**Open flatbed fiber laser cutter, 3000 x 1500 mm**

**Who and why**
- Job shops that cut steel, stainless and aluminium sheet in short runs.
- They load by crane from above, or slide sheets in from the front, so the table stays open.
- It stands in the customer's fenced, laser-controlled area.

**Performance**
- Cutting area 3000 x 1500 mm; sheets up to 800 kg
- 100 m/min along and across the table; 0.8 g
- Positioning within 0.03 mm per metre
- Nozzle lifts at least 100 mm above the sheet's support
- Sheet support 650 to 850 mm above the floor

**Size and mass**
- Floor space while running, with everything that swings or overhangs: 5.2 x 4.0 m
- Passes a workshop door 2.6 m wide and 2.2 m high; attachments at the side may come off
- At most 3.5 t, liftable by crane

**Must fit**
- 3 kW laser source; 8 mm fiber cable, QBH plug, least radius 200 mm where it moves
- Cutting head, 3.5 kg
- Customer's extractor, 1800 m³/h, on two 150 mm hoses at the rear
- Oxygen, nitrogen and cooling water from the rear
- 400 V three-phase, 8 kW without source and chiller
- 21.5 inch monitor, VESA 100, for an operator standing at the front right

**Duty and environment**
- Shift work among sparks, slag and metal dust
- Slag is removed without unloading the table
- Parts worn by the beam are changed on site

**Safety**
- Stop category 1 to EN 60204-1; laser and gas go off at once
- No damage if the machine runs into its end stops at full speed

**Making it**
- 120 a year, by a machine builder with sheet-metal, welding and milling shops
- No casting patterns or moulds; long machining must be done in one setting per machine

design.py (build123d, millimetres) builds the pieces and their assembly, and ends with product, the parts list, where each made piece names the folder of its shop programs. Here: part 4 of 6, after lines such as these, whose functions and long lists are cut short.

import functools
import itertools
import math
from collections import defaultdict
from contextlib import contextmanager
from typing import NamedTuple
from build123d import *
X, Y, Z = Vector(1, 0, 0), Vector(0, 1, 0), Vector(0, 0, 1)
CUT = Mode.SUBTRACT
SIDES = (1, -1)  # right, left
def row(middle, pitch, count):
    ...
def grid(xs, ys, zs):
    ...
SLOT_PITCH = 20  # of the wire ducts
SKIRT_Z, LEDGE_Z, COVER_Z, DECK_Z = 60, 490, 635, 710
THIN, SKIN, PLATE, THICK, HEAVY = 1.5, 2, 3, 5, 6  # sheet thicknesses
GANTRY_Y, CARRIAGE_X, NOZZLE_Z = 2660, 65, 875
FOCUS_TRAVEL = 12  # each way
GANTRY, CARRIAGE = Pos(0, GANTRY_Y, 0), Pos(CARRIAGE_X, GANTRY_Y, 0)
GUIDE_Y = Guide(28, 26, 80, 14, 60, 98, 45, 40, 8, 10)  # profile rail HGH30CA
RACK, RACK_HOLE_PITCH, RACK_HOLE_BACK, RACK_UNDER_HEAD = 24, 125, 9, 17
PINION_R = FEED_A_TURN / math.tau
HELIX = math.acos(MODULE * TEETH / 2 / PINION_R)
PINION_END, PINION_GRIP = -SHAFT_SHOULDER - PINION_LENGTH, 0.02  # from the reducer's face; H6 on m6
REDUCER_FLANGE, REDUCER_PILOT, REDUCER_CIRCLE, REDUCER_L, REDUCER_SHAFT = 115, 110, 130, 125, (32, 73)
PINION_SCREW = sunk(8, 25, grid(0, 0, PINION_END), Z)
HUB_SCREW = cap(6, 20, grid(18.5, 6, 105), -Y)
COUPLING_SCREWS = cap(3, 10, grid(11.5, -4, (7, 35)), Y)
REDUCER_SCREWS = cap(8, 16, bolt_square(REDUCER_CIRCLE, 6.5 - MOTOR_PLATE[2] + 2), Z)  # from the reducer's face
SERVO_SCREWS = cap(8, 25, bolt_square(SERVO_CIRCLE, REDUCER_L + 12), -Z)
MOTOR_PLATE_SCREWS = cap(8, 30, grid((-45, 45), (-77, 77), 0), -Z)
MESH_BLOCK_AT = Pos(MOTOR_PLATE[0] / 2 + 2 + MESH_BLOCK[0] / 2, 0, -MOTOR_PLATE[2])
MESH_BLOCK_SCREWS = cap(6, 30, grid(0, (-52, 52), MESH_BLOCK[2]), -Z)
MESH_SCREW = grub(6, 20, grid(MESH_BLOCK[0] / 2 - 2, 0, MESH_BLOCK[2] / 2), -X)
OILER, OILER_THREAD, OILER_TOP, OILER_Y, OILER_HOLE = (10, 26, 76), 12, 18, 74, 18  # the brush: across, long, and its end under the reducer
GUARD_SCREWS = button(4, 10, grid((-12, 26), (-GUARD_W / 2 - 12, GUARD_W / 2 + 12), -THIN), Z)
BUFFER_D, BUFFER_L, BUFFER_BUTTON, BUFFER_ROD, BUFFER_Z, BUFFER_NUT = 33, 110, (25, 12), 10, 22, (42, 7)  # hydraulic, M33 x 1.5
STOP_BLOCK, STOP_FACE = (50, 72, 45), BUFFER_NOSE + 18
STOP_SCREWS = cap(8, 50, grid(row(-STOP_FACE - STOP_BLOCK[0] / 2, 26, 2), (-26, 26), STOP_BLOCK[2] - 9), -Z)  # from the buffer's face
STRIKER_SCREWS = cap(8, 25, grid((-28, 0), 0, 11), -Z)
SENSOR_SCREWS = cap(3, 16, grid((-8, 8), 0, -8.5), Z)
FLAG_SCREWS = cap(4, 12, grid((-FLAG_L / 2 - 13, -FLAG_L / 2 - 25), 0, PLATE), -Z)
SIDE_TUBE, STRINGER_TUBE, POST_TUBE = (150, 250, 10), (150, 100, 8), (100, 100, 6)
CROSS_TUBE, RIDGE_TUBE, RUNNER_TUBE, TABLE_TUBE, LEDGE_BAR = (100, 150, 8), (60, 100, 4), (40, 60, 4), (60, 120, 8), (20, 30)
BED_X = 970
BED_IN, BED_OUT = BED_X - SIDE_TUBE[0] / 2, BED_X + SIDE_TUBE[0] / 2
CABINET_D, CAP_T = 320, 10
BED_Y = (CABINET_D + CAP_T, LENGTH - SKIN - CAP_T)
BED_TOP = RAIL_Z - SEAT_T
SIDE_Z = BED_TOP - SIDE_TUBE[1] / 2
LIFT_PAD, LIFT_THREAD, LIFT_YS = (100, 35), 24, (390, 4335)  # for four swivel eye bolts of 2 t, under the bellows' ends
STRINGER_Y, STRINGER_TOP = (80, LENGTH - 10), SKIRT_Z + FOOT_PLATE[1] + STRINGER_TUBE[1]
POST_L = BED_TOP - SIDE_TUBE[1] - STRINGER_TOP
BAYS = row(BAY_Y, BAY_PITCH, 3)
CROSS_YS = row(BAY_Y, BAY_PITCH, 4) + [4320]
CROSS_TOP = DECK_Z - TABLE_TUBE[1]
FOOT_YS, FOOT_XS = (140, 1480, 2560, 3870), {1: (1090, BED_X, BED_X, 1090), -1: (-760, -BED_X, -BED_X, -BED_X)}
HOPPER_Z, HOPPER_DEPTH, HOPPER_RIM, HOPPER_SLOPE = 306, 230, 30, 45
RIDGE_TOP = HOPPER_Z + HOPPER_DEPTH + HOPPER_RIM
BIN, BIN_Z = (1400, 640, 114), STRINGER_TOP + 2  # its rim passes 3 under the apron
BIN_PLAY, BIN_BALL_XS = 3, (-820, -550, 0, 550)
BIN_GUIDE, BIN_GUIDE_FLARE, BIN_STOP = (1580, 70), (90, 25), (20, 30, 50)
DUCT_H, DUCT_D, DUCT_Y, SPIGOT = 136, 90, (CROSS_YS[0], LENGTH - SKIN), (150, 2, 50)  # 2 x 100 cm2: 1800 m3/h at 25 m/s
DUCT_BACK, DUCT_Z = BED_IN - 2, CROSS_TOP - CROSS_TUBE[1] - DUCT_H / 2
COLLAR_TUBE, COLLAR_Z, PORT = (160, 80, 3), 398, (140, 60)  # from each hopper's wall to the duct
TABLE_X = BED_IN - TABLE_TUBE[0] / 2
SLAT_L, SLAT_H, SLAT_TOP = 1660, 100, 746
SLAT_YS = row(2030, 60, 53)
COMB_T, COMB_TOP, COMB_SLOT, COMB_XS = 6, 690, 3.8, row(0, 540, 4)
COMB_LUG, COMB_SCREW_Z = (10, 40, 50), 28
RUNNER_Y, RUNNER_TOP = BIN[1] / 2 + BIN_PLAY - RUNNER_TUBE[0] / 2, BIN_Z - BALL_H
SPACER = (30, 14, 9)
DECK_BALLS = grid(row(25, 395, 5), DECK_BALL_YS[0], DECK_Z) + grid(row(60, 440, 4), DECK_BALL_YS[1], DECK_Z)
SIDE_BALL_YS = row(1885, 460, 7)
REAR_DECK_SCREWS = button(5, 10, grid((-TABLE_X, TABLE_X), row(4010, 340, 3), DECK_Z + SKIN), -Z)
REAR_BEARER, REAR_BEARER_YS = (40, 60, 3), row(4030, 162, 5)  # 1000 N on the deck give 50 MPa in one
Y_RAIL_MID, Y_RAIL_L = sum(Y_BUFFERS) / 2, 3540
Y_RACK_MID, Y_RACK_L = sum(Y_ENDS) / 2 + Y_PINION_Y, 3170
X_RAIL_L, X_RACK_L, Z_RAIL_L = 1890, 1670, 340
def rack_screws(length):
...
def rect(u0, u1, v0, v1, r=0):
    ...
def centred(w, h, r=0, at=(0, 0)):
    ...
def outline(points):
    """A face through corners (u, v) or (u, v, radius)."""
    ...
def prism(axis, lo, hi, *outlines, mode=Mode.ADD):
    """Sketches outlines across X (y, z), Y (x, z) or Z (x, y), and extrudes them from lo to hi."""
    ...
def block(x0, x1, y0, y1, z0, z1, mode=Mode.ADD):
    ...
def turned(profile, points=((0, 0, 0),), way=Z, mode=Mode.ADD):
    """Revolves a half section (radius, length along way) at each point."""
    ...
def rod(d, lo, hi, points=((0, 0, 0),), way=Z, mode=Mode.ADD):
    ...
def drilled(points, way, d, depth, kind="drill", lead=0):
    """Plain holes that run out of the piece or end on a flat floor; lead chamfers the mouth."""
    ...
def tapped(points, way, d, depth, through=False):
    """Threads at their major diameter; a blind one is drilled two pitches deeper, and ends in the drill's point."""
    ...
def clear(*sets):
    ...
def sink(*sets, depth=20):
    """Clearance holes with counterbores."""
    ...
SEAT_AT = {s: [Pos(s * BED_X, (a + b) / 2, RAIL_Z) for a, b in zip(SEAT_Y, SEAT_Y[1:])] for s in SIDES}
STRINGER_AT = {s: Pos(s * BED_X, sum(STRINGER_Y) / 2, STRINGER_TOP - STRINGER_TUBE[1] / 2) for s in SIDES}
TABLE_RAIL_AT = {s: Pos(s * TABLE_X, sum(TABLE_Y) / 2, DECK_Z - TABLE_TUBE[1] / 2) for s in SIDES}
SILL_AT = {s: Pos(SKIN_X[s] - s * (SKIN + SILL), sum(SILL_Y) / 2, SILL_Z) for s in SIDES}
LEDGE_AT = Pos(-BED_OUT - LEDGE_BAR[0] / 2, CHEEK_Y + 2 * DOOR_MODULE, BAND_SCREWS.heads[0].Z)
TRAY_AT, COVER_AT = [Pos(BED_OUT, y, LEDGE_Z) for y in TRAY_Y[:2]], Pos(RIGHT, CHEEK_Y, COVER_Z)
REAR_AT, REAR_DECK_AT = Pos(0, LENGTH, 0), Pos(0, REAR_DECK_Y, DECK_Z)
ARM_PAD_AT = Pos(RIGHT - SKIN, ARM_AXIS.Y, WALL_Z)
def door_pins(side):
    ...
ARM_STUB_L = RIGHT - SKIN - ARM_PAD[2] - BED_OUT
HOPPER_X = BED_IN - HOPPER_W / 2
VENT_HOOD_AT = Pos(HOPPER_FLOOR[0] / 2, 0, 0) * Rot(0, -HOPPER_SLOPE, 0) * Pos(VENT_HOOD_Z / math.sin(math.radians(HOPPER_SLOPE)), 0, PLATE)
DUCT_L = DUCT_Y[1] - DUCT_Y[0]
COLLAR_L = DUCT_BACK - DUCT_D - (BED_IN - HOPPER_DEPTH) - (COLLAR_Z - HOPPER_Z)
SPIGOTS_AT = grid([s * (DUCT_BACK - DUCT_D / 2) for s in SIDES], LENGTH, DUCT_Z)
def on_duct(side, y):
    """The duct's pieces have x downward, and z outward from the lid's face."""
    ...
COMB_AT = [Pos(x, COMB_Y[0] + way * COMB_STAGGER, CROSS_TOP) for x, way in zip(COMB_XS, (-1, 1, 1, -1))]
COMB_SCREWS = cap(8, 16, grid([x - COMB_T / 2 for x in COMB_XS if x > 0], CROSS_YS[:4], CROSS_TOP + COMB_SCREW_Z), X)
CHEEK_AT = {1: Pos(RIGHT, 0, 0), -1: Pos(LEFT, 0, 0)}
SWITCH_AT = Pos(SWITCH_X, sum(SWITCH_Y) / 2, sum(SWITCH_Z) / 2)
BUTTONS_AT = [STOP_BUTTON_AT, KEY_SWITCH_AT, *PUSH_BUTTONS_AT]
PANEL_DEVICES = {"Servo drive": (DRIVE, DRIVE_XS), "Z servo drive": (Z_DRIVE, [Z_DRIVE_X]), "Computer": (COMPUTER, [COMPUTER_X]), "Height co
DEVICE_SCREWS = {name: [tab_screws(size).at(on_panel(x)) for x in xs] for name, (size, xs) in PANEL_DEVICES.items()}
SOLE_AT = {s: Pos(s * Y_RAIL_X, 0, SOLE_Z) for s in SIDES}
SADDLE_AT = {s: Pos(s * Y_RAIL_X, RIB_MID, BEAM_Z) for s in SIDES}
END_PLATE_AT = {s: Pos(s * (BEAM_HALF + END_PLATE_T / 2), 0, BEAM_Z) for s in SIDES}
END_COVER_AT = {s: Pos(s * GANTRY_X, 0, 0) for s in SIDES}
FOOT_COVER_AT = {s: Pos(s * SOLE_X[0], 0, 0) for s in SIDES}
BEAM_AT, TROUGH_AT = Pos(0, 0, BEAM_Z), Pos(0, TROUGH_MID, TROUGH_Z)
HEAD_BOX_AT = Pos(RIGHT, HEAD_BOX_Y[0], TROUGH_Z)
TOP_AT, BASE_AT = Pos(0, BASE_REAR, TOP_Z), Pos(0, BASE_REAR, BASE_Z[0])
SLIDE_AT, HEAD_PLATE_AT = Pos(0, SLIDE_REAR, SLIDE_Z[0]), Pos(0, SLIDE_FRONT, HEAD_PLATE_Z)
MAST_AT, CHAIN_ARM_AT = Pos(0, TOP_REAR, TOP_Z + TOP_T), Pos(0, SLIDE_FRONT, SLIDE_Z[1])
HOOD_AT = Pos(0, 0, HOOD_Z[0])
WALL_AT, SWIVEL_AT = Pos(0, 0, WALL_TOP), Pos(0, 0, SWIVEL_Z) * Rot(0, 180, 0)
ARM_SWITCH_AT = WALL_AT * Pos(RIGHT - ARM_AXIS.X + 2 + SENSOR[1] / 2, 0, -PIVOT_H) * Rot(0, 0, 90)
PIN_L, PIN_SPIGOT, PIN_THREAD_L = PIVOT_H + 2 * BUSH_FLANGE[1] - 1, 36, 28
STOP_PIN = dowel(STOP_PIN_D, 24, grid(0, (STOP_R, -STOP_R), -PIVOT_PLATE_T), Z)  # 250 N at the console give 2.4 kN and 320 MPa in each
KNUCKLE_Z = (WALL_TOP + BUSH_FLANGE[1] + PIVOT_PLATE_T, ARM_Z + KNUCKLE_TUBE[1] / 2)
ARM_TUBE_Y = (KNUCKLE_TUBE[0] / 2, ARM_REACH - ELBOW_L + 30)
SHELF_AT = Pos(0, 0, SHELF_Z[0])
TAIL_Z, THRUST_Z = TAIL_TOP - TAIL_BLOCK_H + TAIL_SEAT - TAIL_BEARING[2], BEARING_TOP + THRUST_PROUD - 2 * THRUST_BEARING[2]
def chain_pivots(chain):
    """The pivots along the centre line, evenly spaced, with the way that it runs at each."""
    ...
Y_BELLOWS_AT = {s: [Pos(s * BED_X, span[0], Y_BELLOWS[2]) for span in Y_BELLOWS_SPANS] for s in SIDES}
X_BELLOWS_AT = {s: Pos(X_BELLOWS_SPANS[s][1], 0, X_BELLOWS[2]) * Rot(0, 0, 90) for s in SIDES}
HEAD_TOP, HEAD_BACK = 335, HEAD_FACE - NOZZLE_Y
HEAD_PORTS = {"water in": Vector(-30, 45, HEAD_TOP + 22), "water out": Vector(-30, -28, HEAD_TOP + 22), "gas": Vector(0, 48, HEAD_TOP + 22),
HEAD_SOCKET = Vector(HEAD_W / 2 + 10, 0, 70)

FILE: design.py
@piece
def make_head():
    """From the top: QBH socket, collimator, focus unit, centring module, window drawer, sensor body; z = 0 is the nozzle's tip."""
    half = HEAD_W / 2
    with BuildPart() as p:
        prism(Z, 175, HEAD_TOP, rect(-half, half, -45, HEAD_BACK, 4))
        prism(Z, 60, 175, rect(-half, half, -42, 44, 3))
        for low, high in ((66, 88), (116, 134), (138, 170)):  # status strip and the lids of the upper modules
            block(3 - half, half - 3, -45, -42, low, high)
        ears = HEAD_SCREWS.heads
        prism(Y, HEAD_BACK - EAR_T, HEAD_BACK, *(centred(2 * abs(ears[0].X) + 18, 24, 7, (0, z)) for z in {e.Z for e in ears}))
        turned([(0, 17), (16, 17), (16, 28), (22, 36), (34, 36), (34, 60), (0, 60)])
        turned([(0, HEAD_TOP), (19, HEAD_TOP), (19, HEAD_TOP + 8), (23, HEAD_TOP + 8), (23, HEAD_H - 8), (14, HEAD_H), (0, HEAD_H)])
        rod(15, -22, 0, HEAD_PORTS.values())
        rod(8, 0, 10, [HEAD_SOCKET], -X)  # socket for the height sensor's lead
        travel = (FOCUS_Z - 10 - FOCUS_TRAVEL, FOCUS_Z + 10 + FOCUS_TRAVEL)
        turned([(0, 17), (5, 17), (13.5, 85), (13.5, travel[0]), (19.05, travel[0]), (19.05, travel[1]), (13.5, travel[1]), (13.5, 260), (4, HEAD_TOP), (0, HEAD_TOP)], mode=CUT)
        block(-26, 26, -42, 26, 94, 110, CUT)
        clear(HEAD_SCREWS)
    return p.part


@piece
def make_window_drawer():
    with BuildPart() as p:
        block(-26, 26, -42, 26, 94, 110)
        block(3 - HEAD_W / 2, HEAD_W / 2 - 3, -46, -42, 92, 112)
        rod(13, 0, 8, grid((-30, 30), -46, 102), -Y)
        rod(28, 94, 110, mode=CUT)
    return p.part


@piece
def make_lens(d, t):
    with BuildPart() as p:
        rod(d, -t / 2, t / 2)
    return p.part


@piece
def make_magnet():
    with BuildPart() as p:
        rod(MAGNET[0], 0, MAGNET[1])
    return p.part


@piece
def make_nozzle():
    with BuildPart() as p:
        turned([(0.75, 0), (2.5, 0), (14, 8), (14, 11), (5, 11), (0.75, 2)])
    return p.part


def device(size, finned=False):
    """A case that stands out toward -y, with a tab above and below."""
    w, d, h = size
    prism(Y, -d, 0, centred(w, h, 3))
    prism(Y, -2, 0, centred(min(w - 8, 40), h + 28, 3))
    clear(tab_screws(size))
    if finned:
        prism(Z, -h, h, *(rect(-w / 2, 14 - w / 2, y, y + 5) for y in row(-d / 2, 11, int(d / 13))), mode=CUT)


def drive_plugs(size):
    """Motor and encoder plug, on top."""
    return grid(size[0] / 2 - 18, (25 - size[1], 60 - size[1]), size[2] / 2 + 15)


@piece
def make_drive(size):
    with BuildPart() as p:
        device(size, True)
        for plug in drive_plugs(size):
            prism(Z, size[2] / 2, plug.Z, centred(18, 28, 2, (plug.X, plug.Y)))
        block(0, size[0] / 2 - 6, -size[1] - 2, -size[1], 40, 70)  # display
    return p.part


@piece
def make_unit(size):
    with BuildPart() as p:
        device(size, size == COMPUTER)
    return p.part


@piece
def make_oil_pump():
    with BuildPart() as p:
        device(OIL_PUMP)
        rod(30, 0, 8, grid(40, -OIL_PUMP[1], 20), -Y)  # filler cap, toward the rear
    return p.part


@piece
def make_din_rail():
    with BuildPart() as p:
        half = [(0, 13.5), (-6.5, 13.5), (-6.5, 17.5), (-7.5, 17.5), (-7.5, 12.5), (-1, 12.5)]
        prism(X, -DIN_L / 2, DIN_L / 2, half + [(u, -v) for u, v in reversed(half)])
        clear(DIN_SCREWS.seen_from(on_panel(DIN_X)))
    return p.part


@piece
def make_din_device(size):
    """Its sprung foot clips on the top-hat rail."""
    w, d, h = size
    with BuildPart() as p:
        half = [(-7.5, 16), (-22, 16), (-22, 17.5), (-6.5, 17.5), (-6.5, 16.9), (-4, 18), (-4, 19), (-22, 19), (-22, 21), (-7.5, 21), (-7.5, h / 2), (-0.85 * d, h / 2), (-0.85 * d, h / 4), (-d, h / 4)]
        prism(X, -w / 2, w / 2, half + [(u, -v) for u, v in reversed(half)])
    return p.part


WIRE_DUCT_X, DUCT_BARB = sum(BACKPLATE_X) / 2, 0.5
SLOT_XS = row(0, SLOT_PITCH, int(WIRE_DUCT[0] / SLOT_PITCH) - 1)


@piece
def make_wire_duct():
    length, d, h = WIRE_DUCT
    with BuildPart() as p:
        prism(X, -length / 2, length / 2, outline(rect(-d, 0, -h / 2, h / 2)) - outline(rect(-d, -2, 1.5 - h / 2, h / 2 - 1.5)))
        prism(X, -length / 2, length / 2, *(rect(3 - d, 5 - d, s * h / 2, s * (h / 2 - DUCT_BARB)) for s in SIDES), mode=CUT)
        prism(Z, -h, h, *(rect(x - 6, x + 6, 6 - d, -8) for x in SLOT_XS), mode=CUT)
        clear(WIRE_DUCT_SCREWS.seen_from(Pos(WIRE_DUCT_X, PANEL_Y, WIRE_DUCT_ZS[0])))
    return p.part


@piece
def make_wire_duct_lid():
    length, d, h = WIRE_DUCT
    with BuildPart() as p:
        outer, inner = [(-d - 1.5, h / 2 + 1.2), (5 - d, h / 2 + 1.2)], [(5 - d, h / 2 + 0.2), (3 - d, h / 2 - DUCT_BARB), (3 - d, h / 2), (-d, h / 2)]
        half = outer + inner
        prism(X, -length / 2, length / 2, half + [(u, -v) for u, v in reversed(half)])
    return p.part


@piece
def make_earth_lug():
    with BuildPart() as p:
        prism(Y, -LUG_T, 0, rect(-7, 7, -LUG_L, 7, 6))
        rod(TOOTHED_WASHER[1], 0, LUG_T, way=-Y, mode=CUT)
    return p.part


@piece
def make_fan():
    with BuildPart() as p:
        prism(X, 0, 25, centred(120, 120, 6))
        turned(rect(22, 57, 0, 21), way=X, mode=CUT)
        prism(X, 21, 25, *(Rot(0, 0, a) * outline([(22, 3), (56, 3), (50, 26), (40, 40), (26, 50), (3, 56), (3, 22)]) for a in range(0, 360, 90)), mode=CUT)
        tapped([h + X * SKIN for h in FAN_SCREWS.heads], X, 4, 25, True)
    return p.part


@piece
def make_button(head):
    """A 22 mm panel device: it stands on z = 0, with its thread and contact block below."""
    heads = {"stop": [(15, 0), (15, 8), (10, 10), (10, 20), (20, 22), (20, 30, 4), (12, 35), (0, 35)], "key": [(15, 0), (15, 10), (11, 12), (11, 26), (0, 26)], "push": [(14.5, 0), (14.5, 4), (12, 6), (11, 6), (11, 4), (0, 4)]}
    with BuildPart() as p:
        turned([(0, -45), (10, -45), (10, -16), (11, -16), (11, 0), *heads[head]])
        if head == "key":
            prism(Y, -1.5, 1.5, [(-4, 26), (4, 26), (4, 34), (13, 38, 4), (13, 60, 8), (-13, 60, 8), (-13, 38, 4), (-4, 34)])
    return p.part


ISOLATOR = (85, 100, 125)


@piece
def make_isolator():
    with BuildPart() as p:
        prism(X, -ISOLATOR[0], 0, rect(-ISOLATOR[1] / 2, ISOLATOR[1] / 2, -40, ISOLATOR[2] - 40, 4))
        prism(X, 0, 30, centred(8, 8))
        tapped([h - X * SKIN for h in ISOLATOR_SCREWS.heads] + grid(30, 0, 0), -X, 4, 11)
    return p.part


@piece
def make_isolator_knob():
    with BuildPart() as p:
        turned([(0, 3), (38, 3), (38, 30), (46, 42), (46, 56, 4), (0, 56)], way=X)
        prism(X, 56, 66, centred(18, 80, 8))
        prism(X, 3, 30, centred(8.1, 8.1), mode=CUT)
        sink(KNOB_SCREW, depth=32)
    return p.part


@piece
def make_plug():
    with BuildPart() as p:
        turned([(14.5, 0), (14.5, -8), (15.5, -8), (16.5, -SKIN - 1), (16.5, -SKIN), (15.9, -SKIN), (15.9, 0), (19, 0), (18, 1.5), (0, 2), (0, 0)])
    return p.part


def latch_case(depth):
    """Comes through its cut-out from behind, and is screwed to the sheet."""
    prism(Y, -1, SKIN, centred(LATCH[0] - 0.6, LATCH[1] - 0.6, 3))
    prism(Y, SKIN, SKIN + 4, centred(96, 22, 4))
    prism(Y, SKIN, depth, centred(60, 22, 2))
    prism(Y, -1, 3, centred(LATCH[0] - 10, LATCH[1] - 8, 2), mode=CUT)
    tapped([h + Y * SKIN for h in LATCH_SCREWS.heads], Y, 4, 4, True)


@piece
def make_door_pull():
    with BuildPart() as p:
        latch_case(PULL_DEPTH)
        prism(Y, SKIN, PULL_DEPTH, rect(-30, 30, 0, 20, 2))
        prism(Y, -1, 16, centred(LATCH[0] - 8, LATCH[1] - 4, 2), mode=CUT)
        prism(Y, SKIN + 1.5, 16, rect(4 - LATCH[0] / 2, LATCH[0] / 2 - 4, 0, 18, 2), mode=CUT)  # the fingers hook in behind the sheet
        rod(MAGNET[0] + 0.1, PULL_DEPTH - MAGNET[1], PULL_DEPTH, way=Y, mode=CUT)
    return p.part


@piece
def make_door_latch():
    with BuildPart() as p:
        latch_case(RECESS_D + PLATE - 0.1)
        rod(8.1, -1, RECESS_D + PLATE, way=Y, mode=CUT)
    return p.part


@piece
def make_latch_cam():
    behind = RECESS_D + PLATE
    with BuildPart() as p:
        turned([(0, -1), (5.5, -1), (5.5, 2.9), (4, 2.9), (4, behind), (0, behind)], way=Y)
        prism(Y, behind, behind + 3, rect(-9, 9, -9, 48, 8))
        prism(Y, -1, 2, centred(1.6, 7), mode=CUT)  # keyway
    return p.part


@piece
def make_hinge_base():
    """The axis is x; the open door comes to lie under the lugs."""
    wall = RECESS_D - SKIN - DOOR_HINGE_AT[0].position.Y
    with BuildPart() as p:
        block(-30, 30, wall - THICK, wall, -5, 22)
        for s in SIDES:
            prism(X, *sorted((s * 12, s * 20)), [(-4, -4, 4), (2, -4), (2, -5), (wall, -5), (wall, 4), (-4, 4, 4)])
        rod(4, -12, 12, way=X)
        tapped([Vector(h.X, wall, h.Z) for h in DOOR_HINGE_SCREWS.heads], -Y, 4, THICK, True)
    return p.part


@piece
def make_hinge_leaf():
    face = SKIN - DOOR_HINGE_AT[0].position.Y
    with BuildPart() as p:
        block(-11.8, 11.8, face, face + 2.5, 0, 30)
        rod(8, -11.8, 11.8, way=X)
        rod(4.1, -12, 12, way=X, mode=CUT)
    return p.part


@piece
def make_barrel_hinge(upper):
    """A weld-on hinge; the lower half carries the pin, and the finger on which the open door stops."""
    way, wall = (-1 if upper else 1), HOOD_X - HOOD_HINGE_X
    with BuildPart() as p:
        turned([(2.55, 0.1), (5, 0.1), (5, 28), (2, 32), (0, 32), (0, 20), (2.55, 20)] if upper else [(0, -32), (2, -32), (5, -28), (5, 0), (2.5, 0), (2.5, 18), (0, 18)])
        prism(Z, *sorted((-way * 2, -way * 27)), rect(wall, wall + 2.5, way * 1.5, way * 16))
        if not upper:
            prism(Z, -27, -2, Rot(0, 0, HOOD_SWING) * outline([(wall, -3), (wall, -14), (wall + 4, -14), (0, -3)]))
    return p.part


@piece
def make_catch():
    with BuildPart() as p:
        block(0, 14, 0, 20, -21, 21)
        tapped([h + X * THIN for h in CATCH_SCREWS.heads], X, 3, 9)
    return p.part


@piece
def make_beacon():
    with BuildPart() as p:
        turned([(0, -12), (6, -12), (6, 0), (36, 0), (36, 12), (30, 16), (30, 62), (22, 68), (22, 118, 10), (0, 122)])
    return p.part


@piece
def make_screen():
    with BuildPart() as p:
        prism(Z, -30, -THIN, centred(*PANEL_PC, 4, (0, SCREEN_V)))
        prism(Z, -HOUSING_D, -30, centred(300, 180, 10, (0, SCREEN_V)))
        prism(Z, -8, 0, centred(*(size + 3 for size in SCREEN), 0, (0, SCREEN_V)), mode=CUT)
        tapped([h + Z * THIN for h in VESA_SCREWS.heads], Z, 4, 9)
    return p.part


@piece
def make_screen_glass():
    with BuildPart() as p:
        prism(Z, -8, -4, centred(*SCREEN, 0, (0, SCREEN_V)))
    return p.part


@piece
def make_remote():
    with BuildPart() as p:
        prism(Z, 0, 36, centred(92, 130, 14))
        chamfer(p.edges().group_by(Axis.Z)[-1], 5)
        prism(Z, 36, 38, *(centred(14, 12, 3, (x, y)) for x in row(0, 22, 3) for y in row(0, 22, 5)))
    return p.part


@piece
def make_cable_entry():
    w, t, h = ENTRY
    with BuildPart() as p:
        prism(Y, -t, 0, centred(w + 34, h, 6))
        for name, d in ENTRY_DS.items():
            drilled(grid(ENTRY_XS[name], 0, 0), -Y, d, t)
        clear(ENTRY_SCREWS)
    return p.part


@piece
def make_gas_valves():
    w, d, h = VALVES
    with BuildPart() as p:
        block(-w / 2, w / 2, -d, 0, -h / 2, 0)
        block(-w / 2, w / 2, -20, 0, 0, h / 2)
        for x, coil in zip(row(0, 62, 4), (44, 34, 34, 50)):  # regulator, nitrogen, oxygen, proportional valve
            rod(coil, 0, h / 2 + 10, grid(x, -d / 2 - 10, 0))
        tapped([h - Y * SKIN for h in VALVE_SCREWS.heads], -Y, 6, 13)
    return p.part


# ================================================================ assembly, step by step
PLACES, BODIES, JOINS, STEPS, FASTENERS = defaultdict(list), defaultdict(list), [], [[]], {}
FRAMES = {"gantry": GANTRY, "carriage": CARRIAGE, "slide": CARRIAGE, "arm": ARM, "console": CONSOLE, "hood door": CARRIAGE}
LINK = ["bed"]


def link(body):
    """What is put from here on belongs to this body, and is placed in its frame."""
    LINK[0] = body


def copies(name, places, body=None):
    places = [places] if isinstance(places, Location) else list(places)
    names = [f"{name}-{len(PLACES[name]) + k + 1}" for k in range(len(places))]
    PLACES[name] += [FRAMES.get(LINK[0], Pos()) * at for at in places]
    BODIES[body or LINK[0]] += names
    return names


def xyz(point):
    return [round(v, 4) for v in Vector(point)]


def step(names, way, travel):
    STEPS[-1].append({"put": names, "from": xyz(way), "travel": travel} if STEPS[-1] else {"put": names})


def by_way_of(*moves):
    """The last step takes several straight moves, listed from its place outward."""
    STEPS[-1][-1] = {"put": STEPS[-1][-1]["put"], "path": [xyz(move) for move in moves]}


def put(name, places, way=Z, travel=150, body=None, **joins):
    """One step; a keyword names a kind of join, and the copies that each new one is joined to."""
    names = copies(name, places, body)
    step(names, way, travel)
    JOINS.extend([n, other, kind] for kind, others in joins.items() for other in others for n in names)
    return names


def put_unit(parts, way=Z, travel=150):
    """The parts (name, places, body) of a bought unit go in together."""
    names = [n for part in parts for n in copies(*part)]
    step(names, way, travel)
    return names


@contextmanager
def bench(name, way=Z, travel=400):
    """What is put inside is built aside, and then goes in as one."""
    STEPS.append([])
    yield
    steps = STEPS.pop()
    STEPS[-1].append({"group": name, "steps": steps})
    step(["@" + name], way, travel)


def drive_in(*sets, reach=5, **joins):
    for s in sets:
        name = f"{dict(ISO4762='Cap screw M', ISO7380='Button screw M', ISO10642='Countersunk screw M', ISO4026='Set screw M', ISO2338='Dowel ')[s.norm]}{s.d}x{s.length}"
        FASTENERS[name] = f"{s.norm} {'M' * (s.norm != 'ISO2338')}{s.d}x{s.length}"
        put(name, [Plane(h, z_dir=s.way if s.norm == "ISO2338" else -s.way).location for h in s.heads], -s.way, s.length + reach, **joins)


def clinch_nuts(screws, grip, sheet):
    FASTENERS[name := f"Clinch nut M{screws.d}"] = f"CLINCH M{screws.d}"
    put(name, [Plane(h + screws.way * grip, z_dir=screws.way).location for h in screws.heads], screws.way, 8, press=sheet)


def upright(points, way):
    return [Plane(p, z_dir=way).location for p in points]


def grommet(name, at, way, across, sheet):
    put(name + " grommet", Plane(at, across, way).location, way, 12, snap=sheet)


def earth_point(name, sheet=None):
    """A lug under a toothed washer: on a clinch stud in a sheet, on a weld stud behind the door's face, or else under a screw."""
    at, screw = EARTH_AT[name], EARTH_SCREW.at(EARTH_AT[name])
    if name == "door":
        put("Weld stud", upright([at.position], -screw.way), -screw.way, STUD_L, weld=sheet)
    elif sheet:
        put("Earth stud", upright([at.position + screw.way * PLATE], -screw.way), screw.way, STUD_L, press=sheet)
    put("Earth lug", at, -screw.way, 25)
    put("Toothed washer", upright(screw.heads, screw.way), -screw.way, 25)
    put("Earth nut", upright(screw.heads, -screw.way), -screw.way, 25) if sheet else drive_in(screw)


def both(screws):
    return [screws.on_side(s) for s in SIDES]


NAME = {1: "Right", -1: "Left"}

# Screws on gantry, carriage and slide, and all set screws, go in with medium thread locker
# The bed is MIG welded, and its stress relief at 600 C has no step of its own
with bench("bed"):
    stringer = {1: put("Stringer", STRINGER_AT[1])}
    lower = put("Lower cross member", [Pos(0, y, STRINGER_TOP - POST_TUBE[1] / 2) for y in CROSS_YS], weld=stringer[1])
    runners = {(bay, s): put("Bin runner", Pos(0, bay + s * RUNNER_Y, RUNNER_TOP - RUNNER_TUBE[1] / 2), weld=stringer[1]) for bay in BAYS for s in SIDES}
    stringer[-1] = put("Stringer", STRINGER_AT[-1], -X, weld=lower + sum(runners.values(), []))
    bin_stops, ridges = {}, {}
    for (bay, s), runner in runners.items():
        put("Bin guide", Pos(BIN[0] / 2, bay + s * (BIN[1] / 2 + BIN_PLAY), RUNNER_TOP + 12) * Rot(90 - 90 * s, 0, 0), weld=runner)
        bin_stops[bay, s] = put("Bin stop", Pos(BIN[0] / 2 + MAGNET[1] + BIN_STOP[0] / 2, bay + s * RUNNER_Y, RUNNER_TOP), weld=runner)
    side_beam, foot_plates, collars = {}, {}, {}
    for s in SIDES:
        foot_plates[s] = put(f"{NAME[s]} foot plate", [Pos(s * BED_X, y, SKIRT_Z) for y in FOOT_YS], -Z, 50, weld=stringer[s])
        put(f"{NAME[s]} sill", SILL_AT[s], s * X, weld=foot_plates[s])
        posts = put("Post", [Pos(s * BED_X, y, STRINGER_TOP + POST_L / 2) for y in CROSS_YS], weld=stringer[s])
        side_beam[s] = put("Side beam", Pos(s * BED_X, sum(BED_Y) / 2, SIDE_Z), weld=posts)
        for y, way in zip(BED_Y, (-Y, Y)):
            put("Beam cap", Pos(Vector(s * BED_X, y, SIDE_Z) + way * CAP_T / 2), way, weld=side_beam[s])
        for y, way in zip(STRINGER_Y, (-Y, Y)):
            put("Stringer cap", Pos(Vector(s * BED_X, y, STRINGER_AT[s].position.Z) + way * PLATE / 2), way, weld=stringer[s])
    beams = side_beam[1] + side_beam[-1]
    upper = put("Upper cross member", [Pos(0, y, CROSS_TOP - CROSS_TUBE[1] / 2) for y in CROSS_YS], Z, 250, weld=beams)
    for s in SIDES:
        with bench(f"{NAME[s]} duct", Y, DUCT_L + 100):
            lid, sections = put("Duct lid", Pos(s * DUCT_BACK, DUCT_Y[0], DUCT_Z) * Rot(0, 90 * s, 0)), []
            for k, bay in enumerate(BAYS):
                sections += put("Duct section", on_duct(s, bay), -s * X, weld=lid + sections[-1:] + upper[k : k + 2])
                collars[s, bay] = put("Collar", Pos(s * (DUCT_BACK - DUCT_D - COLLAR_L), bay, COLLAR_Z) * Rot(0, 0, 90 - 90 * s), -s * X, weld=sections[-1:])
            put("Duct tail", on_duct(s, (CROSS_YS[3] + DUCT_Y[1]) / 2), -s * X, weld=lid + sections[-1:] + upper[3:])
    for k, bay in enumerate(BAYS):
        ridges[bay], hoppers = put("Ridge", Pos(0, bay, RIDGE_TOP - RIDGE_TUBE[1] / 2), Z, 250, weld=upper[k : k + 2]), []
        for s in SIDES:
            at = Pos(s * HOPPER_X, bay, HOPPER_Z) * Rot(0, 0, 90 - 90 * s)
            hoppers += put("Hopper", at, Z, 400, weld=ridges[bay] + side_beam[s] + upper[k : k + 2] + collars[s, bay])
            put("Vent hood", at * VENT_HOOD_AT, weld=hoppers[-1:])
        put("Apron", Pos(0, bay, HOPPER_Z), weld=hoppers)
        by_way_of(Z * -40, X * -1900)
    seats = {s: put(f"{NAME[s]} rail seat", SEAT_AT[s][0], weld=side_beam[s]) + put(f"{NAME[s]} rear seat", SEAT_AT[s][1], weld=side_beam[s]) for s in SIDES}
    for s in SIDES:
        put("Lifting pad", map(Pos, grid(s * BED_X, LIFT_YS, BED_TOP)), weld=side_beam[s])
    table_rails = put("Table rail", TABLE_RAIL_AT.values(), weld=upper)
    put("Rear bearer", map(Pos, grid(0, REAR_BEARER_YS, DECK_Z - REAR_BEARER[1] / 2)), weld=table_rails)
    for y, member in zip(CROSS_YS[:4], upper):
        put("Comb lug", [Pos(x + math.copysign(COMB_T + COMB_LUG[0], x) / 2, y, CROSS_TOP) * Rot(0, 0, 180 * (x < 0)) for x in COMB_XS], weld=[member])
    put("Left ledge", LEDGE_AT, -X, weld=side_beam[-1])
    tray = put("Cable tray", TRAY_AT[0], X, weld=side_beam[1])
    put("Chain tray", TRAY_AT[1], X, weld=side_beam[1])
    put("Cover bracket", COVER_BRACKET_AT, X, weld=side_beam[1])
    stub = put("Arm stub", Pos(BED_OUT + ARM_STUB_L / 2, ARM_AXIS.Y, WALL_Z), X, weld=side_beam[1])
    put("Arm pad", ARM_PAD_AT, X, weld=stub)
    for s in SIDES:
        for x, y in zip(FOOT_XS[s], FOOT_YS):
            with bench(f"{NAME[s]} foot {y}", -Z, 60):
                put("Foot", Pos(x, y, 0))
                put("Foot nut", Pos(x, y, SKIRT_Z - 21.5), Z, 80)
grommet("Tray", TRAY_HOLE_AT, Z, X, tray)
combs = put("Comb", COMB_AT)
drive_in(*both(COMB_SCREWS))
for bay in BAYS:
    put("Ridge plate", Pos(0, bay, RIDGE_TOP), rests=ridges[bay])
    put("Ball transfer", map(Pos, grid(BIN_BALL_XS, (bay - RUNNER_Y, bay + RUNNER_Y), RUNNER_TOP)))
    by_way_of(Z * 50, X * -2000)
    holders = [put("Magnet", upright(grid(BIN[0] / 2, bay + s * RUNNER_Y, BIN_Z + 16), X), -X, 10, glue=bin_stops[bay, s])[0] for s in SIDES]
    put("Slag bin", Pos(0, bay, BIN_Z), -X, 1900, magnet=holders)  # it rolls in on the balls, between the guides, until the magnets on the stops hold it
    put("Bin peg", Pos(-BED_X, bay, STRINGER_TOP), rests=stringer[-1])
    by_way_of(Z * 35, X * -200)

for s in SIDES:
    put("Y rail", Y_RAIL_AT[s])
    drive_in(Y_RAIL_SCREWS.at(Y_RAIL_AT[s]))
    for at in (GANTRY * at for at in Y_BLOCK_AT[s]):
        put("Y guide block", at, body="gantry")
        by_way_of(Y * (Y_RAIL_MID + Y_RAIL_L / 2 + GUIDE_Y.block_l - at.position.Y), Z * 100)
    rack = put("Y rack", Y_RACK_AT[s])
    drive_in(rack_screws(Y_RACK_L).at(Y_RACK_AT[s]))
    pins = rack_pins(Y_RACK_L).at(Y_RACK_AT[s])
    for head, seat in zip(sorted(pins.heads, key=lambda h: h.Y), seats[s]):
        drive_in(pins._replace(heads=[head]), press=[seat])


def stops(places):
    for at in places:
        with bench(f"stop {len(PLACES['Buffer']) + 1}", Z, 60):
            put("Stop block", at)
            out = (at * Pos(X)).position - at.position
            put("Buffer", at, out, BUFFER_L + 20)
            put("Buffer nut", upright([(at * Pos(-STOP_FACE, 0, BUFFER_Z)).position], out), out, STOP_FACE + 5)
            put("Buffer nut", upright([(at * Pos(-STOP_FACE - STOP_BLOCK[0], 0, BUFFER_Z)).position], -out), -out, 50)
        drive_in(STOP_SCREWS.at(at))


def strikers(places):
    put("Striker", places, -Z, 50)
    drive_in(*(STRIKER_SCREWS.at(at) for at in places))


def flags(places, way=Z):
    put("Flag", places, way, 40)
    drive_in(*(FLAG_SCREWS.at(at) for at in places))


def limit_switches(places, way):
    put("Limit switch", places, way, 40)
    drive_in(*(SENSOR_SCREWS.at(at) for at in places))


def rack_drive(name, servo, at, motor_turn, rack_at, oiler_at):
    """Motor plate, reducer, pinion and servo are built on the bench, and lowered into mesh."""
    motor_at = at * Pos(0, 0, REDUCER_L) * Rot(0, 0, motor_turn)
    along, _, lift = (rack_at.inverse() * at * Pos(0, 0, PINION_END)).position
    pinion_at = rack_at * Pos(along, PINION_R, lift) * Rot(0, 0, math.degrees(((lift - RACK / 2) * math.tan(HELIX) - along) / PINION_R))
    shaft_at = Location(at.position, pinion_at.orientation)
    with bench(name + " drive", Z, 150):
        put("Motor plate", at)
        case, output, sun = put_unit([("Reducer", at), ("Reducer output", shaft_at, name + " pinion"), ("Reducer input", at, name + " rotor")])
        drive_in(REDUCER_SCREWS.at(at))
        put("Key", shaft_at, (shaft_at * Pos(X)).position - at.position, 12, name + " pinion")
        pinion = put("Pinion", pinion_at, -Z, 80, name + " pinion", press=[output])
        put("End washer", pinion_at, -Z, 20, name + " pinion")
        drive_in(PINION_SCREW.at(shaft_at), body=name + " pinion")
        stator, rotor = put_unit([(f"{servo} servo", motor_at), (f"{servo} rotor", motor_at, name + " rotor")], Z, 80)
        JOINS.append([rotor, sun, "clamp"])
        drive_in(SERVO_SCREWS.at(at))
        drive_in(HUB_SCREW.at(at), reach=80, body=name + " rotor")
    drive_in(MOTOR_PLATE_SCREWS.at(at))
    put("Rack oiler", oiler_at, Z, OILER[2] + 5)
    with bench(name + " mesh block", Z, 40):
        put("Mesh block", at * MESH_BLOCK_AT)
        drive_in(MESH_SCREW.at(at * MESH_BLOCK_AT))
    drive_in(MESH_BLOCK_SCREWS.at(at * MESH_BLOCK_AT))
    DRIVE_SETS[name] = dict(at=(FRAMES[LINK[0]] * at).position, on=LINK[0], output=output, sun=sun, pinion=pinion[0], motor=[stator, rotor], plugs=FRAMES[LINK[0]] * motor_at)


DRIVE_SETS = {}
stops(Y_STOP_AT[1] + Y_STOP_AT[-1])
flags(Y_FLAG_AT[1] + Y_FLAG_AT[-1])

link("gantry")
saddles = {}
for s in SIDES:
    with bench(f"{NAME[s]} gantry foot"):
        put(f"{NAME[s]} sole", SOLE_AT[s])
        put("Side rib", SIDE_RIB_AT[s])
        put("Cross rib", CROSS_RIB_AT[s])
        put("Pinion guard", GUARD_AT[s], -Z, 40)
        drive_in(SOLE_SCREWS.on_side(s), GUARD_SCREWS.at(GUARD_AT[s]))
        limit_switches(Y_SENSOR_AT[s], -Z)
        strikers(Y_STRIKER_AT[s])
    drive_in(*(Y_BLOCK_SCREWS.at(at) for at in Y_BLOCK_AT[s]))
    saddles[s] = put(f"{NAME[s]} saddle", SADDLE_AT[s])
    drive_in(SADDLE_SCREWS.on_side(s))
    rack_drive(f"{NAME[s].lower()} Y", "Y", Y_DRIVE_AT[s], 180, GANTRY.inverse() * Y_RACK_AT[s], Y_OILER_AT[s])
    with bench(f"{NAME[s]} foot cover"):
        cover = put(f"{NAME[s]} foot cover", FOOT_COVER_AT[s])
        for screws in Y_BELLOWS_MOVING:
            clinch_nuts(screws.on_side(s), BELLOWS_FRAME + SKIN, cover)
    drive_in(FOOT_COVER_SCREWS.on_side(s), FOOT_FRONT_SCREW.on_side(s))
with bench("beam"):
    beam = put("Beam", BEAM_AT)
    for rail, blocks, way in zip(X_RAIL_AT, X_BLOCK_AT, (Z, -Y)):
        put("X rail", rail, way)
        drive_in(X_RAIL_SCREWS.at(rail))
        put("X guide block", [Pos(CARRIAGE_X, 0, 0) * at for at in blocks], X, 1200, "carriage")
    rack = put("X rack", X_RACK_AT)
    drive_in(rack_screws(X_RACK_L).at(X_RACK_AT))
    pins = rack_pins(X_RACK_L).at(X_RACK_AT)
    for head, holder in zip(pins.heads, (beam, rack)):  # the dowel in the beam's slot is tight in the rack
        drive_in(pins._replace(heads=[head]), press=holder)
    stops(X_STOP_AT)
    flags(X_FLAG_AT)
    for name, size, at in (("Oil pump", OIL_PUMP, OIL_PUMP_AT), ("Sensor box", SENSOR_BOX, SENSOR_BOX_AT)):
        put(name, at, Y)
        drive_in(tab_screws(size, 12).at(at))
for s in SIDES:
    drive_in(BEAM_PIN.on_side(s), press=saddles[s])
    drive_in(BEAM_SCREWS.on_side(s))
with bench("trough", Y, 350):
    trough = put("Trough", TROUGH_AT)
    clinch_nuts(chain_screws(X_CHAIN, False).seen_from(GANTRY), 2 * PLATE, trough)
    put("Trough arm", TROUGH_ARM_AT, -Z, weld=trough)
    floor = put("Chain box floor", HEAD_BOX_AT, -Z, weld=trough)
    wall = put("Chain box wall", HEAD_BOX_AT, weld=floor + trough)
    put("Chain box lid", HEAD_BOX_AT * Pos(0, 0, HEAD_BOX_TOP - TROUGH_Z), weld=wall)
    grommet("Trough", (TROUGH_HOLE_X, TROUGH_MID, TROUGH_Z + PLATE), Z, X, trough)
drive_in(*(TROUGH_ARM_SCREWS.at(at) for at in TROUGH_ARM_AT))

link("carriage")
with bench("carriage top"):
    put("Carriage top", TOP_AT)
    strikers(X_STRIKER_AT)
    put("Gusset", GUSSET_AT.values())
    drive_in(GUSSET_FOOT_SCREWS)
    limit_switches(X_SENSOR_AT, -Z)
drive_in(*(X_BLOCK_SCREWS.at(at) for at in X_BLOCK_AT[0]))
put("Z base", BASE_AT, -Y)
drive_in(BASE_SCREWS, GUSSET_SCREWS, *(X_BLOCK_SCREWS.at(at) for at in X_BLOCK_AT[1]))
rack_drive("X", "X", X_DRIVE_AT, 0, Pos(-CARRIAGE_X, 0, 0) * X_RACK_AT, X_OILER_AT)
with bench("mast"):
    put("Mast", MAST_AT)
    put("Sensor box", CARRIAGE_BOX_AT, -Y)
    put("Oil manifold", MANIFOLD_AT, -Y)
    drive_in(tab_screws(SENSOR_BOX).at(CARRIAGE_BOX_AT), tab_screws(MANIFOLD).at(MANIFOLD_AT))
drive_in(MAST_SCREWS)
limit_switches(Z_SENSOR_AT, -Y)
for k, rail in enumerate(Z_RAIL_AT):
    put("Z rail", rail, -Y)
    drive_in(Z_RAIL_SCREWS.at(rail))
    put("Z guide block", Z_BLOCK_AT[2 * k : 2 * k + 2], Z, 420, "slide")


def on_screw(z):
    return Pos(0, SCREW_Y, z)


def bearing(name, z, way):
    return put_unit([(name + " inner ring", on_screw(z), "Z screw"), (name + " outer ring", on_screw(z))], way, 80)


with bench("ball screw", -Y):
    screw, _ = put_unit([("Ball screw", on_screw(THRUST_Z), "Z screw"), ("Ball nut", NUT_AT, "slide")])
    put("Nut block", NUT_AT, -Z, 250, "slide")
    drive_in(NUT_SCREWS.at(NUT_AT), body="slide")
    with bench("thrust bearing block", Z, 100):
        housing = put("Bearing block", BEARING_BLOCK_AT)
        put("Z buffer", on_screw(BEARING_Z - Z_BUFFER[2]), -Z, glue=housing)
    for k in range(2):
        bearing("Thrust bearing", THRUST_Z + k * THRUST_BEARING[2], Z)  # push fits, clamped by cap and nut
    put("Bearing cap", on_screw(BEARING_TOP + THRUST_PROUD), Z, 60)
    drive_in(CAP_SCREWS.at(BEARING_BLOCK_AT))
    put("Screw lock nut", on_screw(BEARING_TOP + THRUST_PROUD), Z, 60, "Z screw")
    with bench("tail block", -Z, 50):
        housing = put("Tail block", TAIL_BLOCK_AT)
        put("Z buffer", on_screw(TAIL_TOP), glue=housing)
    JOINS += [[ring, seat, "press"] for ring, seat in zip(bearing("Tail bearing", TAIL_Z, -Z), (screw, *housing))]
    coupling = put("Coupling", on_screw(COUPLING_Z), Z, 40, "Z screw", clamp=[screw])
drive_in(*(SUPPORT_SCREWS.at(at) for at in (BEARING_BLOCK_AT, TAIL_BLOCK_AT)))
put("Z motor plate", Z_SERVO_AT)
drive_in(Z_MOTOR_PLATE_SCREWS)
z_motor = put_unit([("Z servo", Z_SERVO_AT), ("Z rotor", Z_SERVO_AT, "Z screw")], Z, 60)
JOINS.append([z_motor[1], *coupling, "clamp"])
drive_in(Z_SERVO_SCREWS.at(Z_SERVO_AT))
drive_in(COUPLING_SCREWS.at(on_screw(COUPLING_Z)), reach=20, body="Z screw")

link("slide")
with bench("slide", -Y):
    slide = put("Z slide", SLIDE_AT)
    flags([Z_FLAG_AT], Y)
    earth_point("slide")
drive_in(NUT_BLOCK_SCREWS, *(Z_BLOCK_SCREWS.at(at) for at in Z_BLOCK_AT))
put("Head plate", HEAD_PLATE_AT, -Y)
drive_in(HEAD_PLATE_PINS, press=slide)
drive_in(HEAD_PLATE_SCREWS)
put("Chain arm", CHAIN_ARM_AT, -Y)
put("Height amplifier", AMPLIFIER_AT, -Y)
drive_in(CHAIN_ARM_SCREWS, tab_screws(AMPLIFIER, 12).at(AMPLIFIER_AT))
put_unit([("Cutting head", HEAD_AT), ("Focus lens", HEAD_AT * Pos(0, 0, FOCUS_Z), "focus lens"), ("Window drawer", HEAD_AT), ("Protective window", HEAD_AT * Pos(0, 0, 102)),
          ("Lock ring", HEAD_AT * Pos(0, 0, 17)), ("Ceramic ring", HEAD_AT * Pos(0, 0, 11)), ("Nozzle", HEAD_AT)], -Y)
drive_in(HEAD_SCREWS.at(HEAD_AT))

link("carriage")
put("Left hood side", HOOD_AT, -X)
drive_in(HOOD_SIDE_SCREWS.on_side(-1))
put("Door catch", CATCH_AT, -Y, 40)
drive_in(*(CATCH_SCREWS.at(at) for at in CATCH_AT))
link("bed")
put("X chain", X_CHAIN.frame.location, -X, 1200, "gantry")
drive_in(chain_screws(X_CHAIN, False), body="gantry")
drive_in(chain_screws(X_CHAIN, True), body="carriage")
link("carriage")
with bench("hood roof", Z, 500):
    roof = put("Hood roof", HOOD_AT)
    for screws in both(HOOD_ROOF_SCREWS):
        clinch_nuts(screws, 2 * THIN, roof)
    put("Beacon", BEACON_AT)
    put("Beacon nut", BEACON_AT * Pos(0, 0, -THIN - 6), -Z, 20)
drive_in(HOOD_ROOF_SCREWS.on_side(-1))
link("bed")
put("Z chain", Z_CHAIN.frame.location, Z, 120, "carriage")
drive_in(chain_screws(Z_CHAIN, False), body="carriage")
drive_in(chain_screws(Z_CHAIN, True), body="slide")
link("carriage")
with bench("hood door", -Y, 800):
    hood_side_copy = put("Right hood side", HOOD_AT)
    hood_door = put("Hood door", HOOD_AT, -Y, body="hood door")
    for z in HOOD_HINGE_ZS:
        at = Pos(HOOD_HINGE_X, HOOD_SEAM, z)
        pin, barrel = put_unit([("Hinge pin half", at), ("Hinge barrel half", at, "hood door")], X, 30)
        JOINS += [[pin, *hood_side_copy, "weld"], [barrel, *hood_door, "weld"]]
drive_in(HOOD_SIDE_SCREWS, HOOD_ROOF_SCREWS)

link("gantry")
for s in SIDES:
    put(f"{NAME[s]} X bellows", X_BELLOWS_AT[s], s * X, 1300, "carriage")
    drive_in(X_BELLOWS_MOVING.on_side(s).at(Pos(CARRIAGE_X, 0, 0)), body="carriage")
    put("End plate", END_PLATE_AT[s], s * X)
    drive_in(END_PLATE_SCREWS.on_side(s), X_BELLOWS_FIXED.on_side(s))
    put(f"{NAME[s]} end cover", END_COVER_AT[s], s * X)
    drive_in(END_COVER_SCREWS.on_side(s))

link("bed")
put("Y chain", Y_CHAIN.frame.location, Y, 1800, "gantry")
drive_in(chain_screws(Y_CHAIN, False))
drive_in(chain_screws(Y_CHAIN, True), body="gantry")
with bench("cabinet back", -Y, 350):
    back = put("Cabinet back", Pos())
    put("Floor pan", Pos(), -Z, 60, weld=back)
    clinch_nuts(BACKPLATE_SCREWS, 2 * PLATE + SPACER[1], back)
    for screws in CHEEK_SCREWS.values():
        clinch_nuts(screws, SKIN + PLATE, back)
    earth_point("cabinet back", back)
    grommet("Loom", LOOM_HOLE_AT, Y, X, back)
    grommet("Service", SERVICE_HOLE_AT, Y, X, back)
    clinch_nuts(FILTER_SCREWS.at(FILTER_AT), SKIN + PLATE, back)
    put("Outlet filter", FILTER_AT, Z, 30)
    drive_in(FILTER_SCREWS.at(FILTER_AT))
drive_in(*both(BACK_SCREWS), *both(FLOOR_SCREWS))
earth_point("bed")

with bench("rear panel", Y):
    rear_panel = put("Rear panel", REAR_AT)
    put("Spigot", map(Pos, SPIGOTS_AT), Y, weld=rear_panel)
    clinch_nuts(ENTRY_SCREWS.at(ENTRY_AT), ENTRY[1] + SKIN, rear_panel)
    put("Cable entry", ENTRY_AT, Y)
    put("Gas valves", VALVES_AT, -Y)
    drive_in(ENTRY_SCREWS.at(ENTRY_AT), VALVE_SCREWS.at(VALVES_AT))
drive_in(*both(REAR_SCREWS))
for s in SIDES:
    for name, at, fixed, moving in zip(("Front Y bellows", "Rear Y bellows"), Y_BELLOWS_AT[s], Y_BELLOWS_FIXED, Y_BELLOWS_MOVING):
        drive_in(fixed.on_side(s))
        behind = BELLOWS_FRAME + (PLATE if name.startswith("Front") else SKIN)
        put("Nut M4", upright([h + fixed.way * behind for h in fixed.on_side(s).heads], fixed.way), fixed.way, 10)
        put(name, at, Z, 100, "gantry")
        drive_in(moving.on_side(s).at(GANTRY), body="gantry")

put("Spacer", upright([h + Y * PLATE for h in BACKPLATE_SCREWS.heads], Y), -Y, 40)
with bench("electrics", -Y):
    backplate = put("Backplate", on_panel(0))
    for screws in (DIN_SCREWS, WIRE_DUCT_SCREWS, *sum(DEVICE_SCREWS.values(), [])):
        clinch_nuts(screws, PANEL_Y + PLATE - screws.heads[0].Y, backplate)
    earth_point("backplate", backplate)
    board_screws = BOARD_SCREWS.at(BOARD_AT)
    put("Standoff", upright([h + Y * (BOARD_T + STANDOFF_L) for h in board_screws.heads], -Y), Y, 20, press=backplate)
    put("IO board", BOARD_AT, -Y)
    drive_in(board_screws)
    rail = put("DIN rail", on_panel(DIN_X), -Y)
    wire_ducts = put("Wire duct", [Pos(WIRE_DUCT_X, PANEL_Y, z) for z in WIRE_DUCT_ZS], -Y)
    drive_in(DIN_SCREWS, WIRE_DUCT_SCREWS)
    for name, (size, xs) in PANEL_DEVICES.items():
        put(name, map(on_panel, xs), -Y)
        drive_in(*DEVICE_SCREWS[name])
    for name, (x, size) in DIN_DEVICES.items():
        put(name, on_panel(x), -Y, snap=rail)
    for z, duct in zip(WIRE_DUCT_ZS, wire_ducts):
        put("Wire duct lid", Pos(WIRE_DUCT_X, PANEL_Y, z), -Y, snap=[duct])
drive_in(BACKPLATE_SCREWS)

with bench("cabinet", Z, 750):
    fascia = put("Fascia", Pos())
    liner = put("Recess liner", Pos(), Y, 500, weld=fascia)
    with bench("door frame", Y, 500):
        frame = put("Door frame", Pos(), weld=liner)
        clinch_nuts(TRIM_SCREWS, SKIN + PLATE, frame)
        earth_point("door frame", frame)
    put("Deck bearer", [Pos(ball.X, 0, DECK_Z - SKIN) for ball in DECK_BALLS], Y, 500, weld=fascia)
    cheeks = {s: put(f"{NAME[s]} cheek", CHEEK_AT[s], s * X, weld=fascia + frame) for s in SIDES}
    put("Deck nose", Pos(), weld=fascia + cheeks[1])
    put("Switch box", SWITCH_AT, -X, 45, weld=cheeks[1])
    grommet("Console", CONSOLE_HOLE_AT, X, Y, cheeks[1])
    trim = put("Front trim", Pos(), -Y)
    drive_in(TRIM_SCREWS)
    put("Stay brake", STAY_AT, Y, 40)
    drive_in(*(STAY_SCREWS.at(at) for at in STAY_AT))
    put("Door seal", Pos(), -Y, 30, glue=trim)
    put("Bumper", upright(grid([at.position.X for at in DOOR_LATCH_AT], RECESS_D - SKIN, BUMPER_Z), Y), -Y, 30, glue=trim)
    put("Switch plate", SWITCH_AT, X)
    for name, places in (("Stop button", [STOP_BUTTON_AT]), ("Key switch", [KEY_SWITCH_AT]), ("Push button", PUSH_BUTTONS_AT)):
        put(name, upright(places, X), X, 80)
    put("Button nut", upright([b - X * 2 * SKIN for b in BUTTONS_AT], -X), -X, 50)
    put("Isolator", ISOLATOR_AT, -X, 60)
    drive_in(ISOLATOR_SCREWS.at(ISOLATOR_AT))
    put("Isolator knob", ISOLATOR_AT, X, 60)
    drive_in(KNOB_SCREW.at(ISOLATOR_AT), reach=35)
    put("Fan", FAN_AT, X)
    drive_in(FAN_SCREWS.at(FAN_AT))
    put("Blanking plug", Pos(LIFT_HOLE), snap=fascia)
    put("Spacer", map(Pos, DECK_BALLS))
    put("Ball transfer", [Pos(p + Z * SPACER[1]) for p in DECK_BALLS])
    with bench("front door", -Y, 100):
        door = put("Front door", Pos(), body="front door")
        for at in DOOR_HINGE_AT:
            JOINS.append([put_unit([("Hinge base", at), ("Hinge leaf", at, "front door")], Y, 40)[1], *door, "weld"])
        put("Stay eye", map(Pos, grid(STAY_XS, SKIN, STAY_Z)), Y, 20, "front door", weld=door)
        link("front door")
        earth_point("door", door)
        link("bed")
        put("Door trim", Pos(0, SKIN, 0), Y, 40, "front door", glue=door)
    drive_in(*(DOOR_HINGE_SCREWS.at(at) for at in DOOR_HINGE_AT))
    for at, name in zip(DOOR_LATCH_AT, ("left latch", "right latch")):
        put_unit([("Door latch", at, "front door"), ("Latch cam", at, name)], Y, 60)
        drive_in(LATCH_SCREWS.at(at), body="front door")
drive_in(*CHEEK_SCREWS.values())

for k in (1, 2):
    put("Burn plate", [Pos(x, CROSS_YS[k], CROSS_TOP) for x in row(0, COMB_XS[1] - COMB_XS[0], 3)], rests=[upper[k]])
    by_way_of(Z * 180, Y * -2700)
put("Rear deck", REAR_DECK_AT, Z, 60)
drive_in(REAR_DECK_SCREWS)
side_balls = grid((-TABLE_X, TABLE_X), SIDE_BALL_YS, DECK_Z)
put("Spacer", map(Pos, side_balls), Z, 40)
put("Ball transfer", [Pos(p + Z * SPACER[1]) for p in side_balls], Z, 40)
put("Slat", [Pos(0, y, SLAT_TOP - SLAT_H) * Rot(0, 0, 180 * k) for k, y in enumerate(SLAT_YS)], rests=combs)
by_way_of(Z * 110, Y * -3700)

put("Cable cover", COVER_AT, X, 200)
drive_in(*(COVER_SCREWS.at(at) for at in COVER_BRACKET_AT))


def side_door_set(name, at, side, pulls, striker):
    """The door drops over its pins leaning outward, and swings up until its magnets draw it to the striker."""
    with bench(f"{name} {len(PLACES[name]) + 1}"):
        door = put(name, at)
        if name == "Long door":
            put("Flank trim", at * Pos(0, SKIN, 0), -X, 30, glue=door)
        for pull in pulls:
            case = put("Door pull", at * pull, -side * X, 30)
            put("Magnet", at * pull * Pos(0, PULL_DEPTH, 0) * Rot(90, 0, 0), -side * X, 10, glue=case, magnet=striker)
            drive_in(LATCH_SCREWS.at(at * pull))
    by_way_of(Z * 7 + X * side, X * side * 60)
    STEPS[-1][-1]["turn"] = {"at": xyz(at.position + Z * SKIRT_Z), "axis": xyz(Y * side), "angle": 7}


for s in SIDES:
    drive_in(*door_pins(s))
    for k, at in enumerate(BAND_AT[s]):
        with bench(f"{NAME[s]} band {k + 1}", s * X, 60):
            band = put("Flank band", at)
            put("Flank trim", at * Pos(0, SKIN, 0), -s * X, 30, glue=band)
        drive_in(BAND_SCREWS.at(at))
        for door_at in SHORT_DOOR_AT[s][2 * k : 2 * k + 2]:
            side_door_set("Short door", door_at, s, SHORT_PULL_AT, band)
side_door_set("Long door", LONG_DOOR_AT, 1, LONG_PULL_AT, tray)


def bushed(name, at, way, body):
    """A pivot block with a bush pressed into each end; way points out of its grooved face."""
    housing = put(name, at, body=body)
    put("Bush", at, way, 30, body, press=housing)
    put("Bush", at * Pos(0, 0, -PIVOT_H) * Rot(180, 0, 0), -way, 30, body, press=housing)


def pivot_pin(at, way, tube):
    with bench(f"pivot pin {len(PLACES['Pivot pin']) + 1}", way, 30):
        plate = put("Pivot plate", at, weld=tube)
        put("Pivot pin", at, way, 30, weld=plate)
    return plate


def pivot_nut(at, way):
    """The nut presses a disc spring on the bush with 1.2 kN; 7 N m of friction keep the setting."""
    put("Disc spring", at * Pos(0, 0, PIN_L + 1), way, 25)
    put("Pivot nut", at * Pos(0, 0, PIN_L + 1 + DISC_SPRING[2]), way, 25)


link("arm")
WALL_PIN_AT, POST_PIN_AT = Pos(0, 0, WALL_TOP + BUSH_FLANGE[1]) * Rot(0, 180, 0), Pos(0, ARM_REACH, SWIVEL_Z - BUSH_FLANGE[1])
with bench("wall joint", X):
    bushed("Wall joint", WALL_AT, Z, "bed")
    put("Arm switch", ARM_SWITCH_AT, -Z, 30, "bed")
    drive_in(SENSOR_SCREWS.at(ARM_SWITCH_AT), body="bed")
drive_in(WALL_SCREWS.seen_from(ARM), body="bed")
with bench("arm", Z, 150):
    knuckle = put("Knuckle", Pos(0, 0, sum(KNUCKLE_Z) / 2))
    put("Knuckle cap", Pos(0, 0, KNUCKLE_Z[1]), weld=knuckle)
    tube = put("Arm tube", Pos(0, sum(ARM_TUBE_Y) / 2, ARM_Z - 1), Y, weld=knuckle)
    elbow = put("Elbow half", Pos(0, ARM_REACH, ARM_Z), Y, weld=tube)
    post = put("Elbow half", Pos(0, ARM_REACH, ARM_Z) * Location((0, 0, 0), Z - Y, 180), weld=elbow)
    plates = [pivot_pin(WALL_PIN_AT, -Z, knuckle), pivot_pin(POST_PIN_AT, Z, post)]
    for plate, at, way in zip(plates, (WALL_PIN_AT, POST_PIN_AT), (-Z, Z)):
        put("Stop pin", [at * Pos(head) for head in STOP_PIN.heads], way, 30, press=plate)
pivot_nut(WALL_PIN_AT, -Z)
vane_z = WALL_PIN_AT.position.Z - PIN_L - 1 - DISC_SPRING[2] - LOCK_NUT[1] - PLATE
put("Arm vane", Pos(0, 0, vane_z), -Z, 25)
put("Jam nut", upright(grid(0, 0, vane_z), -Z), -Z, 25)
link("console")
with bench("swivel", Z, 150):
    bushed("Swivel block", SWIVEL_AT, -Z, "console")
    put("Shelf base", SHELF_AT)
    drive_in(SWIVEL_SCREWS)
link("arm")
pivot_nut(POST_PIN_AT, Z)
link("console")
BEHIND = (MONITOR_AT * Pos(0, 0, -1)).position - MONITOR_AT.position
with bench("console"):
    shelf = put("Shelf", SHELF_AT)
    put("Shelf front", SHELF_AT, -Y, weld=shelf)
    rim = put("Housing rim", MONITOR_AT, weld=shelf)
    put("Bezel", MONITOR_AT, Z - Y, weld=rim + shelf)
    grommet("Shelf", (0, SHELF_HOLE_Y, SHELF_Z[1]), Z, X, shelf)
    clinch_nuts(BACK_COVER_SCREWS.at(MONITOR_AT), 2 * THIN, rim)
    with bench("screen", Y, 100):
        put("Housing back", MONITOR_AT)
        put_unit([(name, MONITOR_AT, None) for name in ("Screen", "Screen glass")], -BEHIND)
        drive_in(VESA_SCREWS.at(MONITOR_AT))
    drive_in(BACK_COVER_SCREWS.at(MONITOR_AT))
drive_in(*both(SHELF_SCREWS))
put("Remote control", REMOTE_AT, rests=shelf)


# ================================================================ cables, tubes and the fiber
CABLES = []
POWER, SIGNAL, LEAD, FIBER, WATER, GAS, OIL, EARTH = "#d9731a rubber", "#2f7d4a rubber", "black rubber", "#e8c619 rubber", "#3b7fc4 plastic", "#d8dde2 plastic", "#c9b46a plastic", "#9bb52e rubber"


def on(body, *points, r=0):
    """Corners of a way, given in a body's frame; r: their radius, where it is more than the least."""
    return [(body, (FRAMES.get(body, Pos()) * Pos(p)).position, r) for p in points]


def cable(d, finish, way):
    """Lays a cable along straight runs, with a bend of four diameters, or as much as fits, at each corner."""
    runs = [b[1] - a[1] for a, b in zip(way, way[1:])]
    reach = [0] + [max(r, 4 * d) * math.tan(math.radians(a.get_angle(b)) / 2) for (_, _, r), a, b in zip(way[1:], runs, runs[1:])] + [0]
    share = [min(1, run.length / (a + b or 1)) for run, a, b in zip(runs, reach, reach[1:])]
    reach = [length * min(share[max(k - 1, 0) : k + 1]) for k, length in enumerate(reach)]
    through = []
    for k, run in enumerate(runs):
        along = run.normalized()
        for body, point in ((way[k][0], way[k][1] + along * reach[k]), (way[k + 1][0], way[k + 1][1] - along * reach[k + 1])):
            if not through or (point - Vector(through[-1][1])).length > 1:
                through.append([body, xyz(point), xyz(along)])
    CABLES.append({"d": d, "finish": finish, "through": through})


def in_chain(chain, fixed, moving, v, w, bend=0):
    """v toward the inside of the loop, w across the chain; bend: the radius at its ends."""
    leaving, r, world = chain_pivots(chain)[-1][1], chain.radius - v, chain.frame.from_local_coords
    sixth = math.atan2(leaving.Y, leaving.X) % math.tau / 6
    loop = [Vector(chain.run, chain.radius, w) + Vector(math.sin(k * sixth), -math.cos(k * sixth)) * r / math.cos(sixth) for k in (1, 3, 5)]
    return [(fixed, world((0, v, w)), bend), *((fixed, world(c), r) for c in loop), (moving, world(Vector(*chain.end, w) + Z.cross(leaving) * v), bend)]


LOOM_X, LOOM_PITCH, LAYER = Y_CHAIN.frame.origin.X, 12, 10
LANES = row(0, LOOM_PITCH, 8)[::-1]  # motor cables lie in the inner layer of the Y chain, the rest in the outer
TROUGH_LEVEL, MAST_LEVEL = X_CHAIN.frame.origin.Z, X_CHAIN.frame.origin.Z + X_CHAIN.end[1]
Z_LANES, Z_LAYER, Z_UP = row(0, 14, 6), 5, Z_CHAIN.frame.origin.Y - GANTRY_Y
FIBER_R, TUBE_R = 200, 120  # fixed bends, 180 where room is short
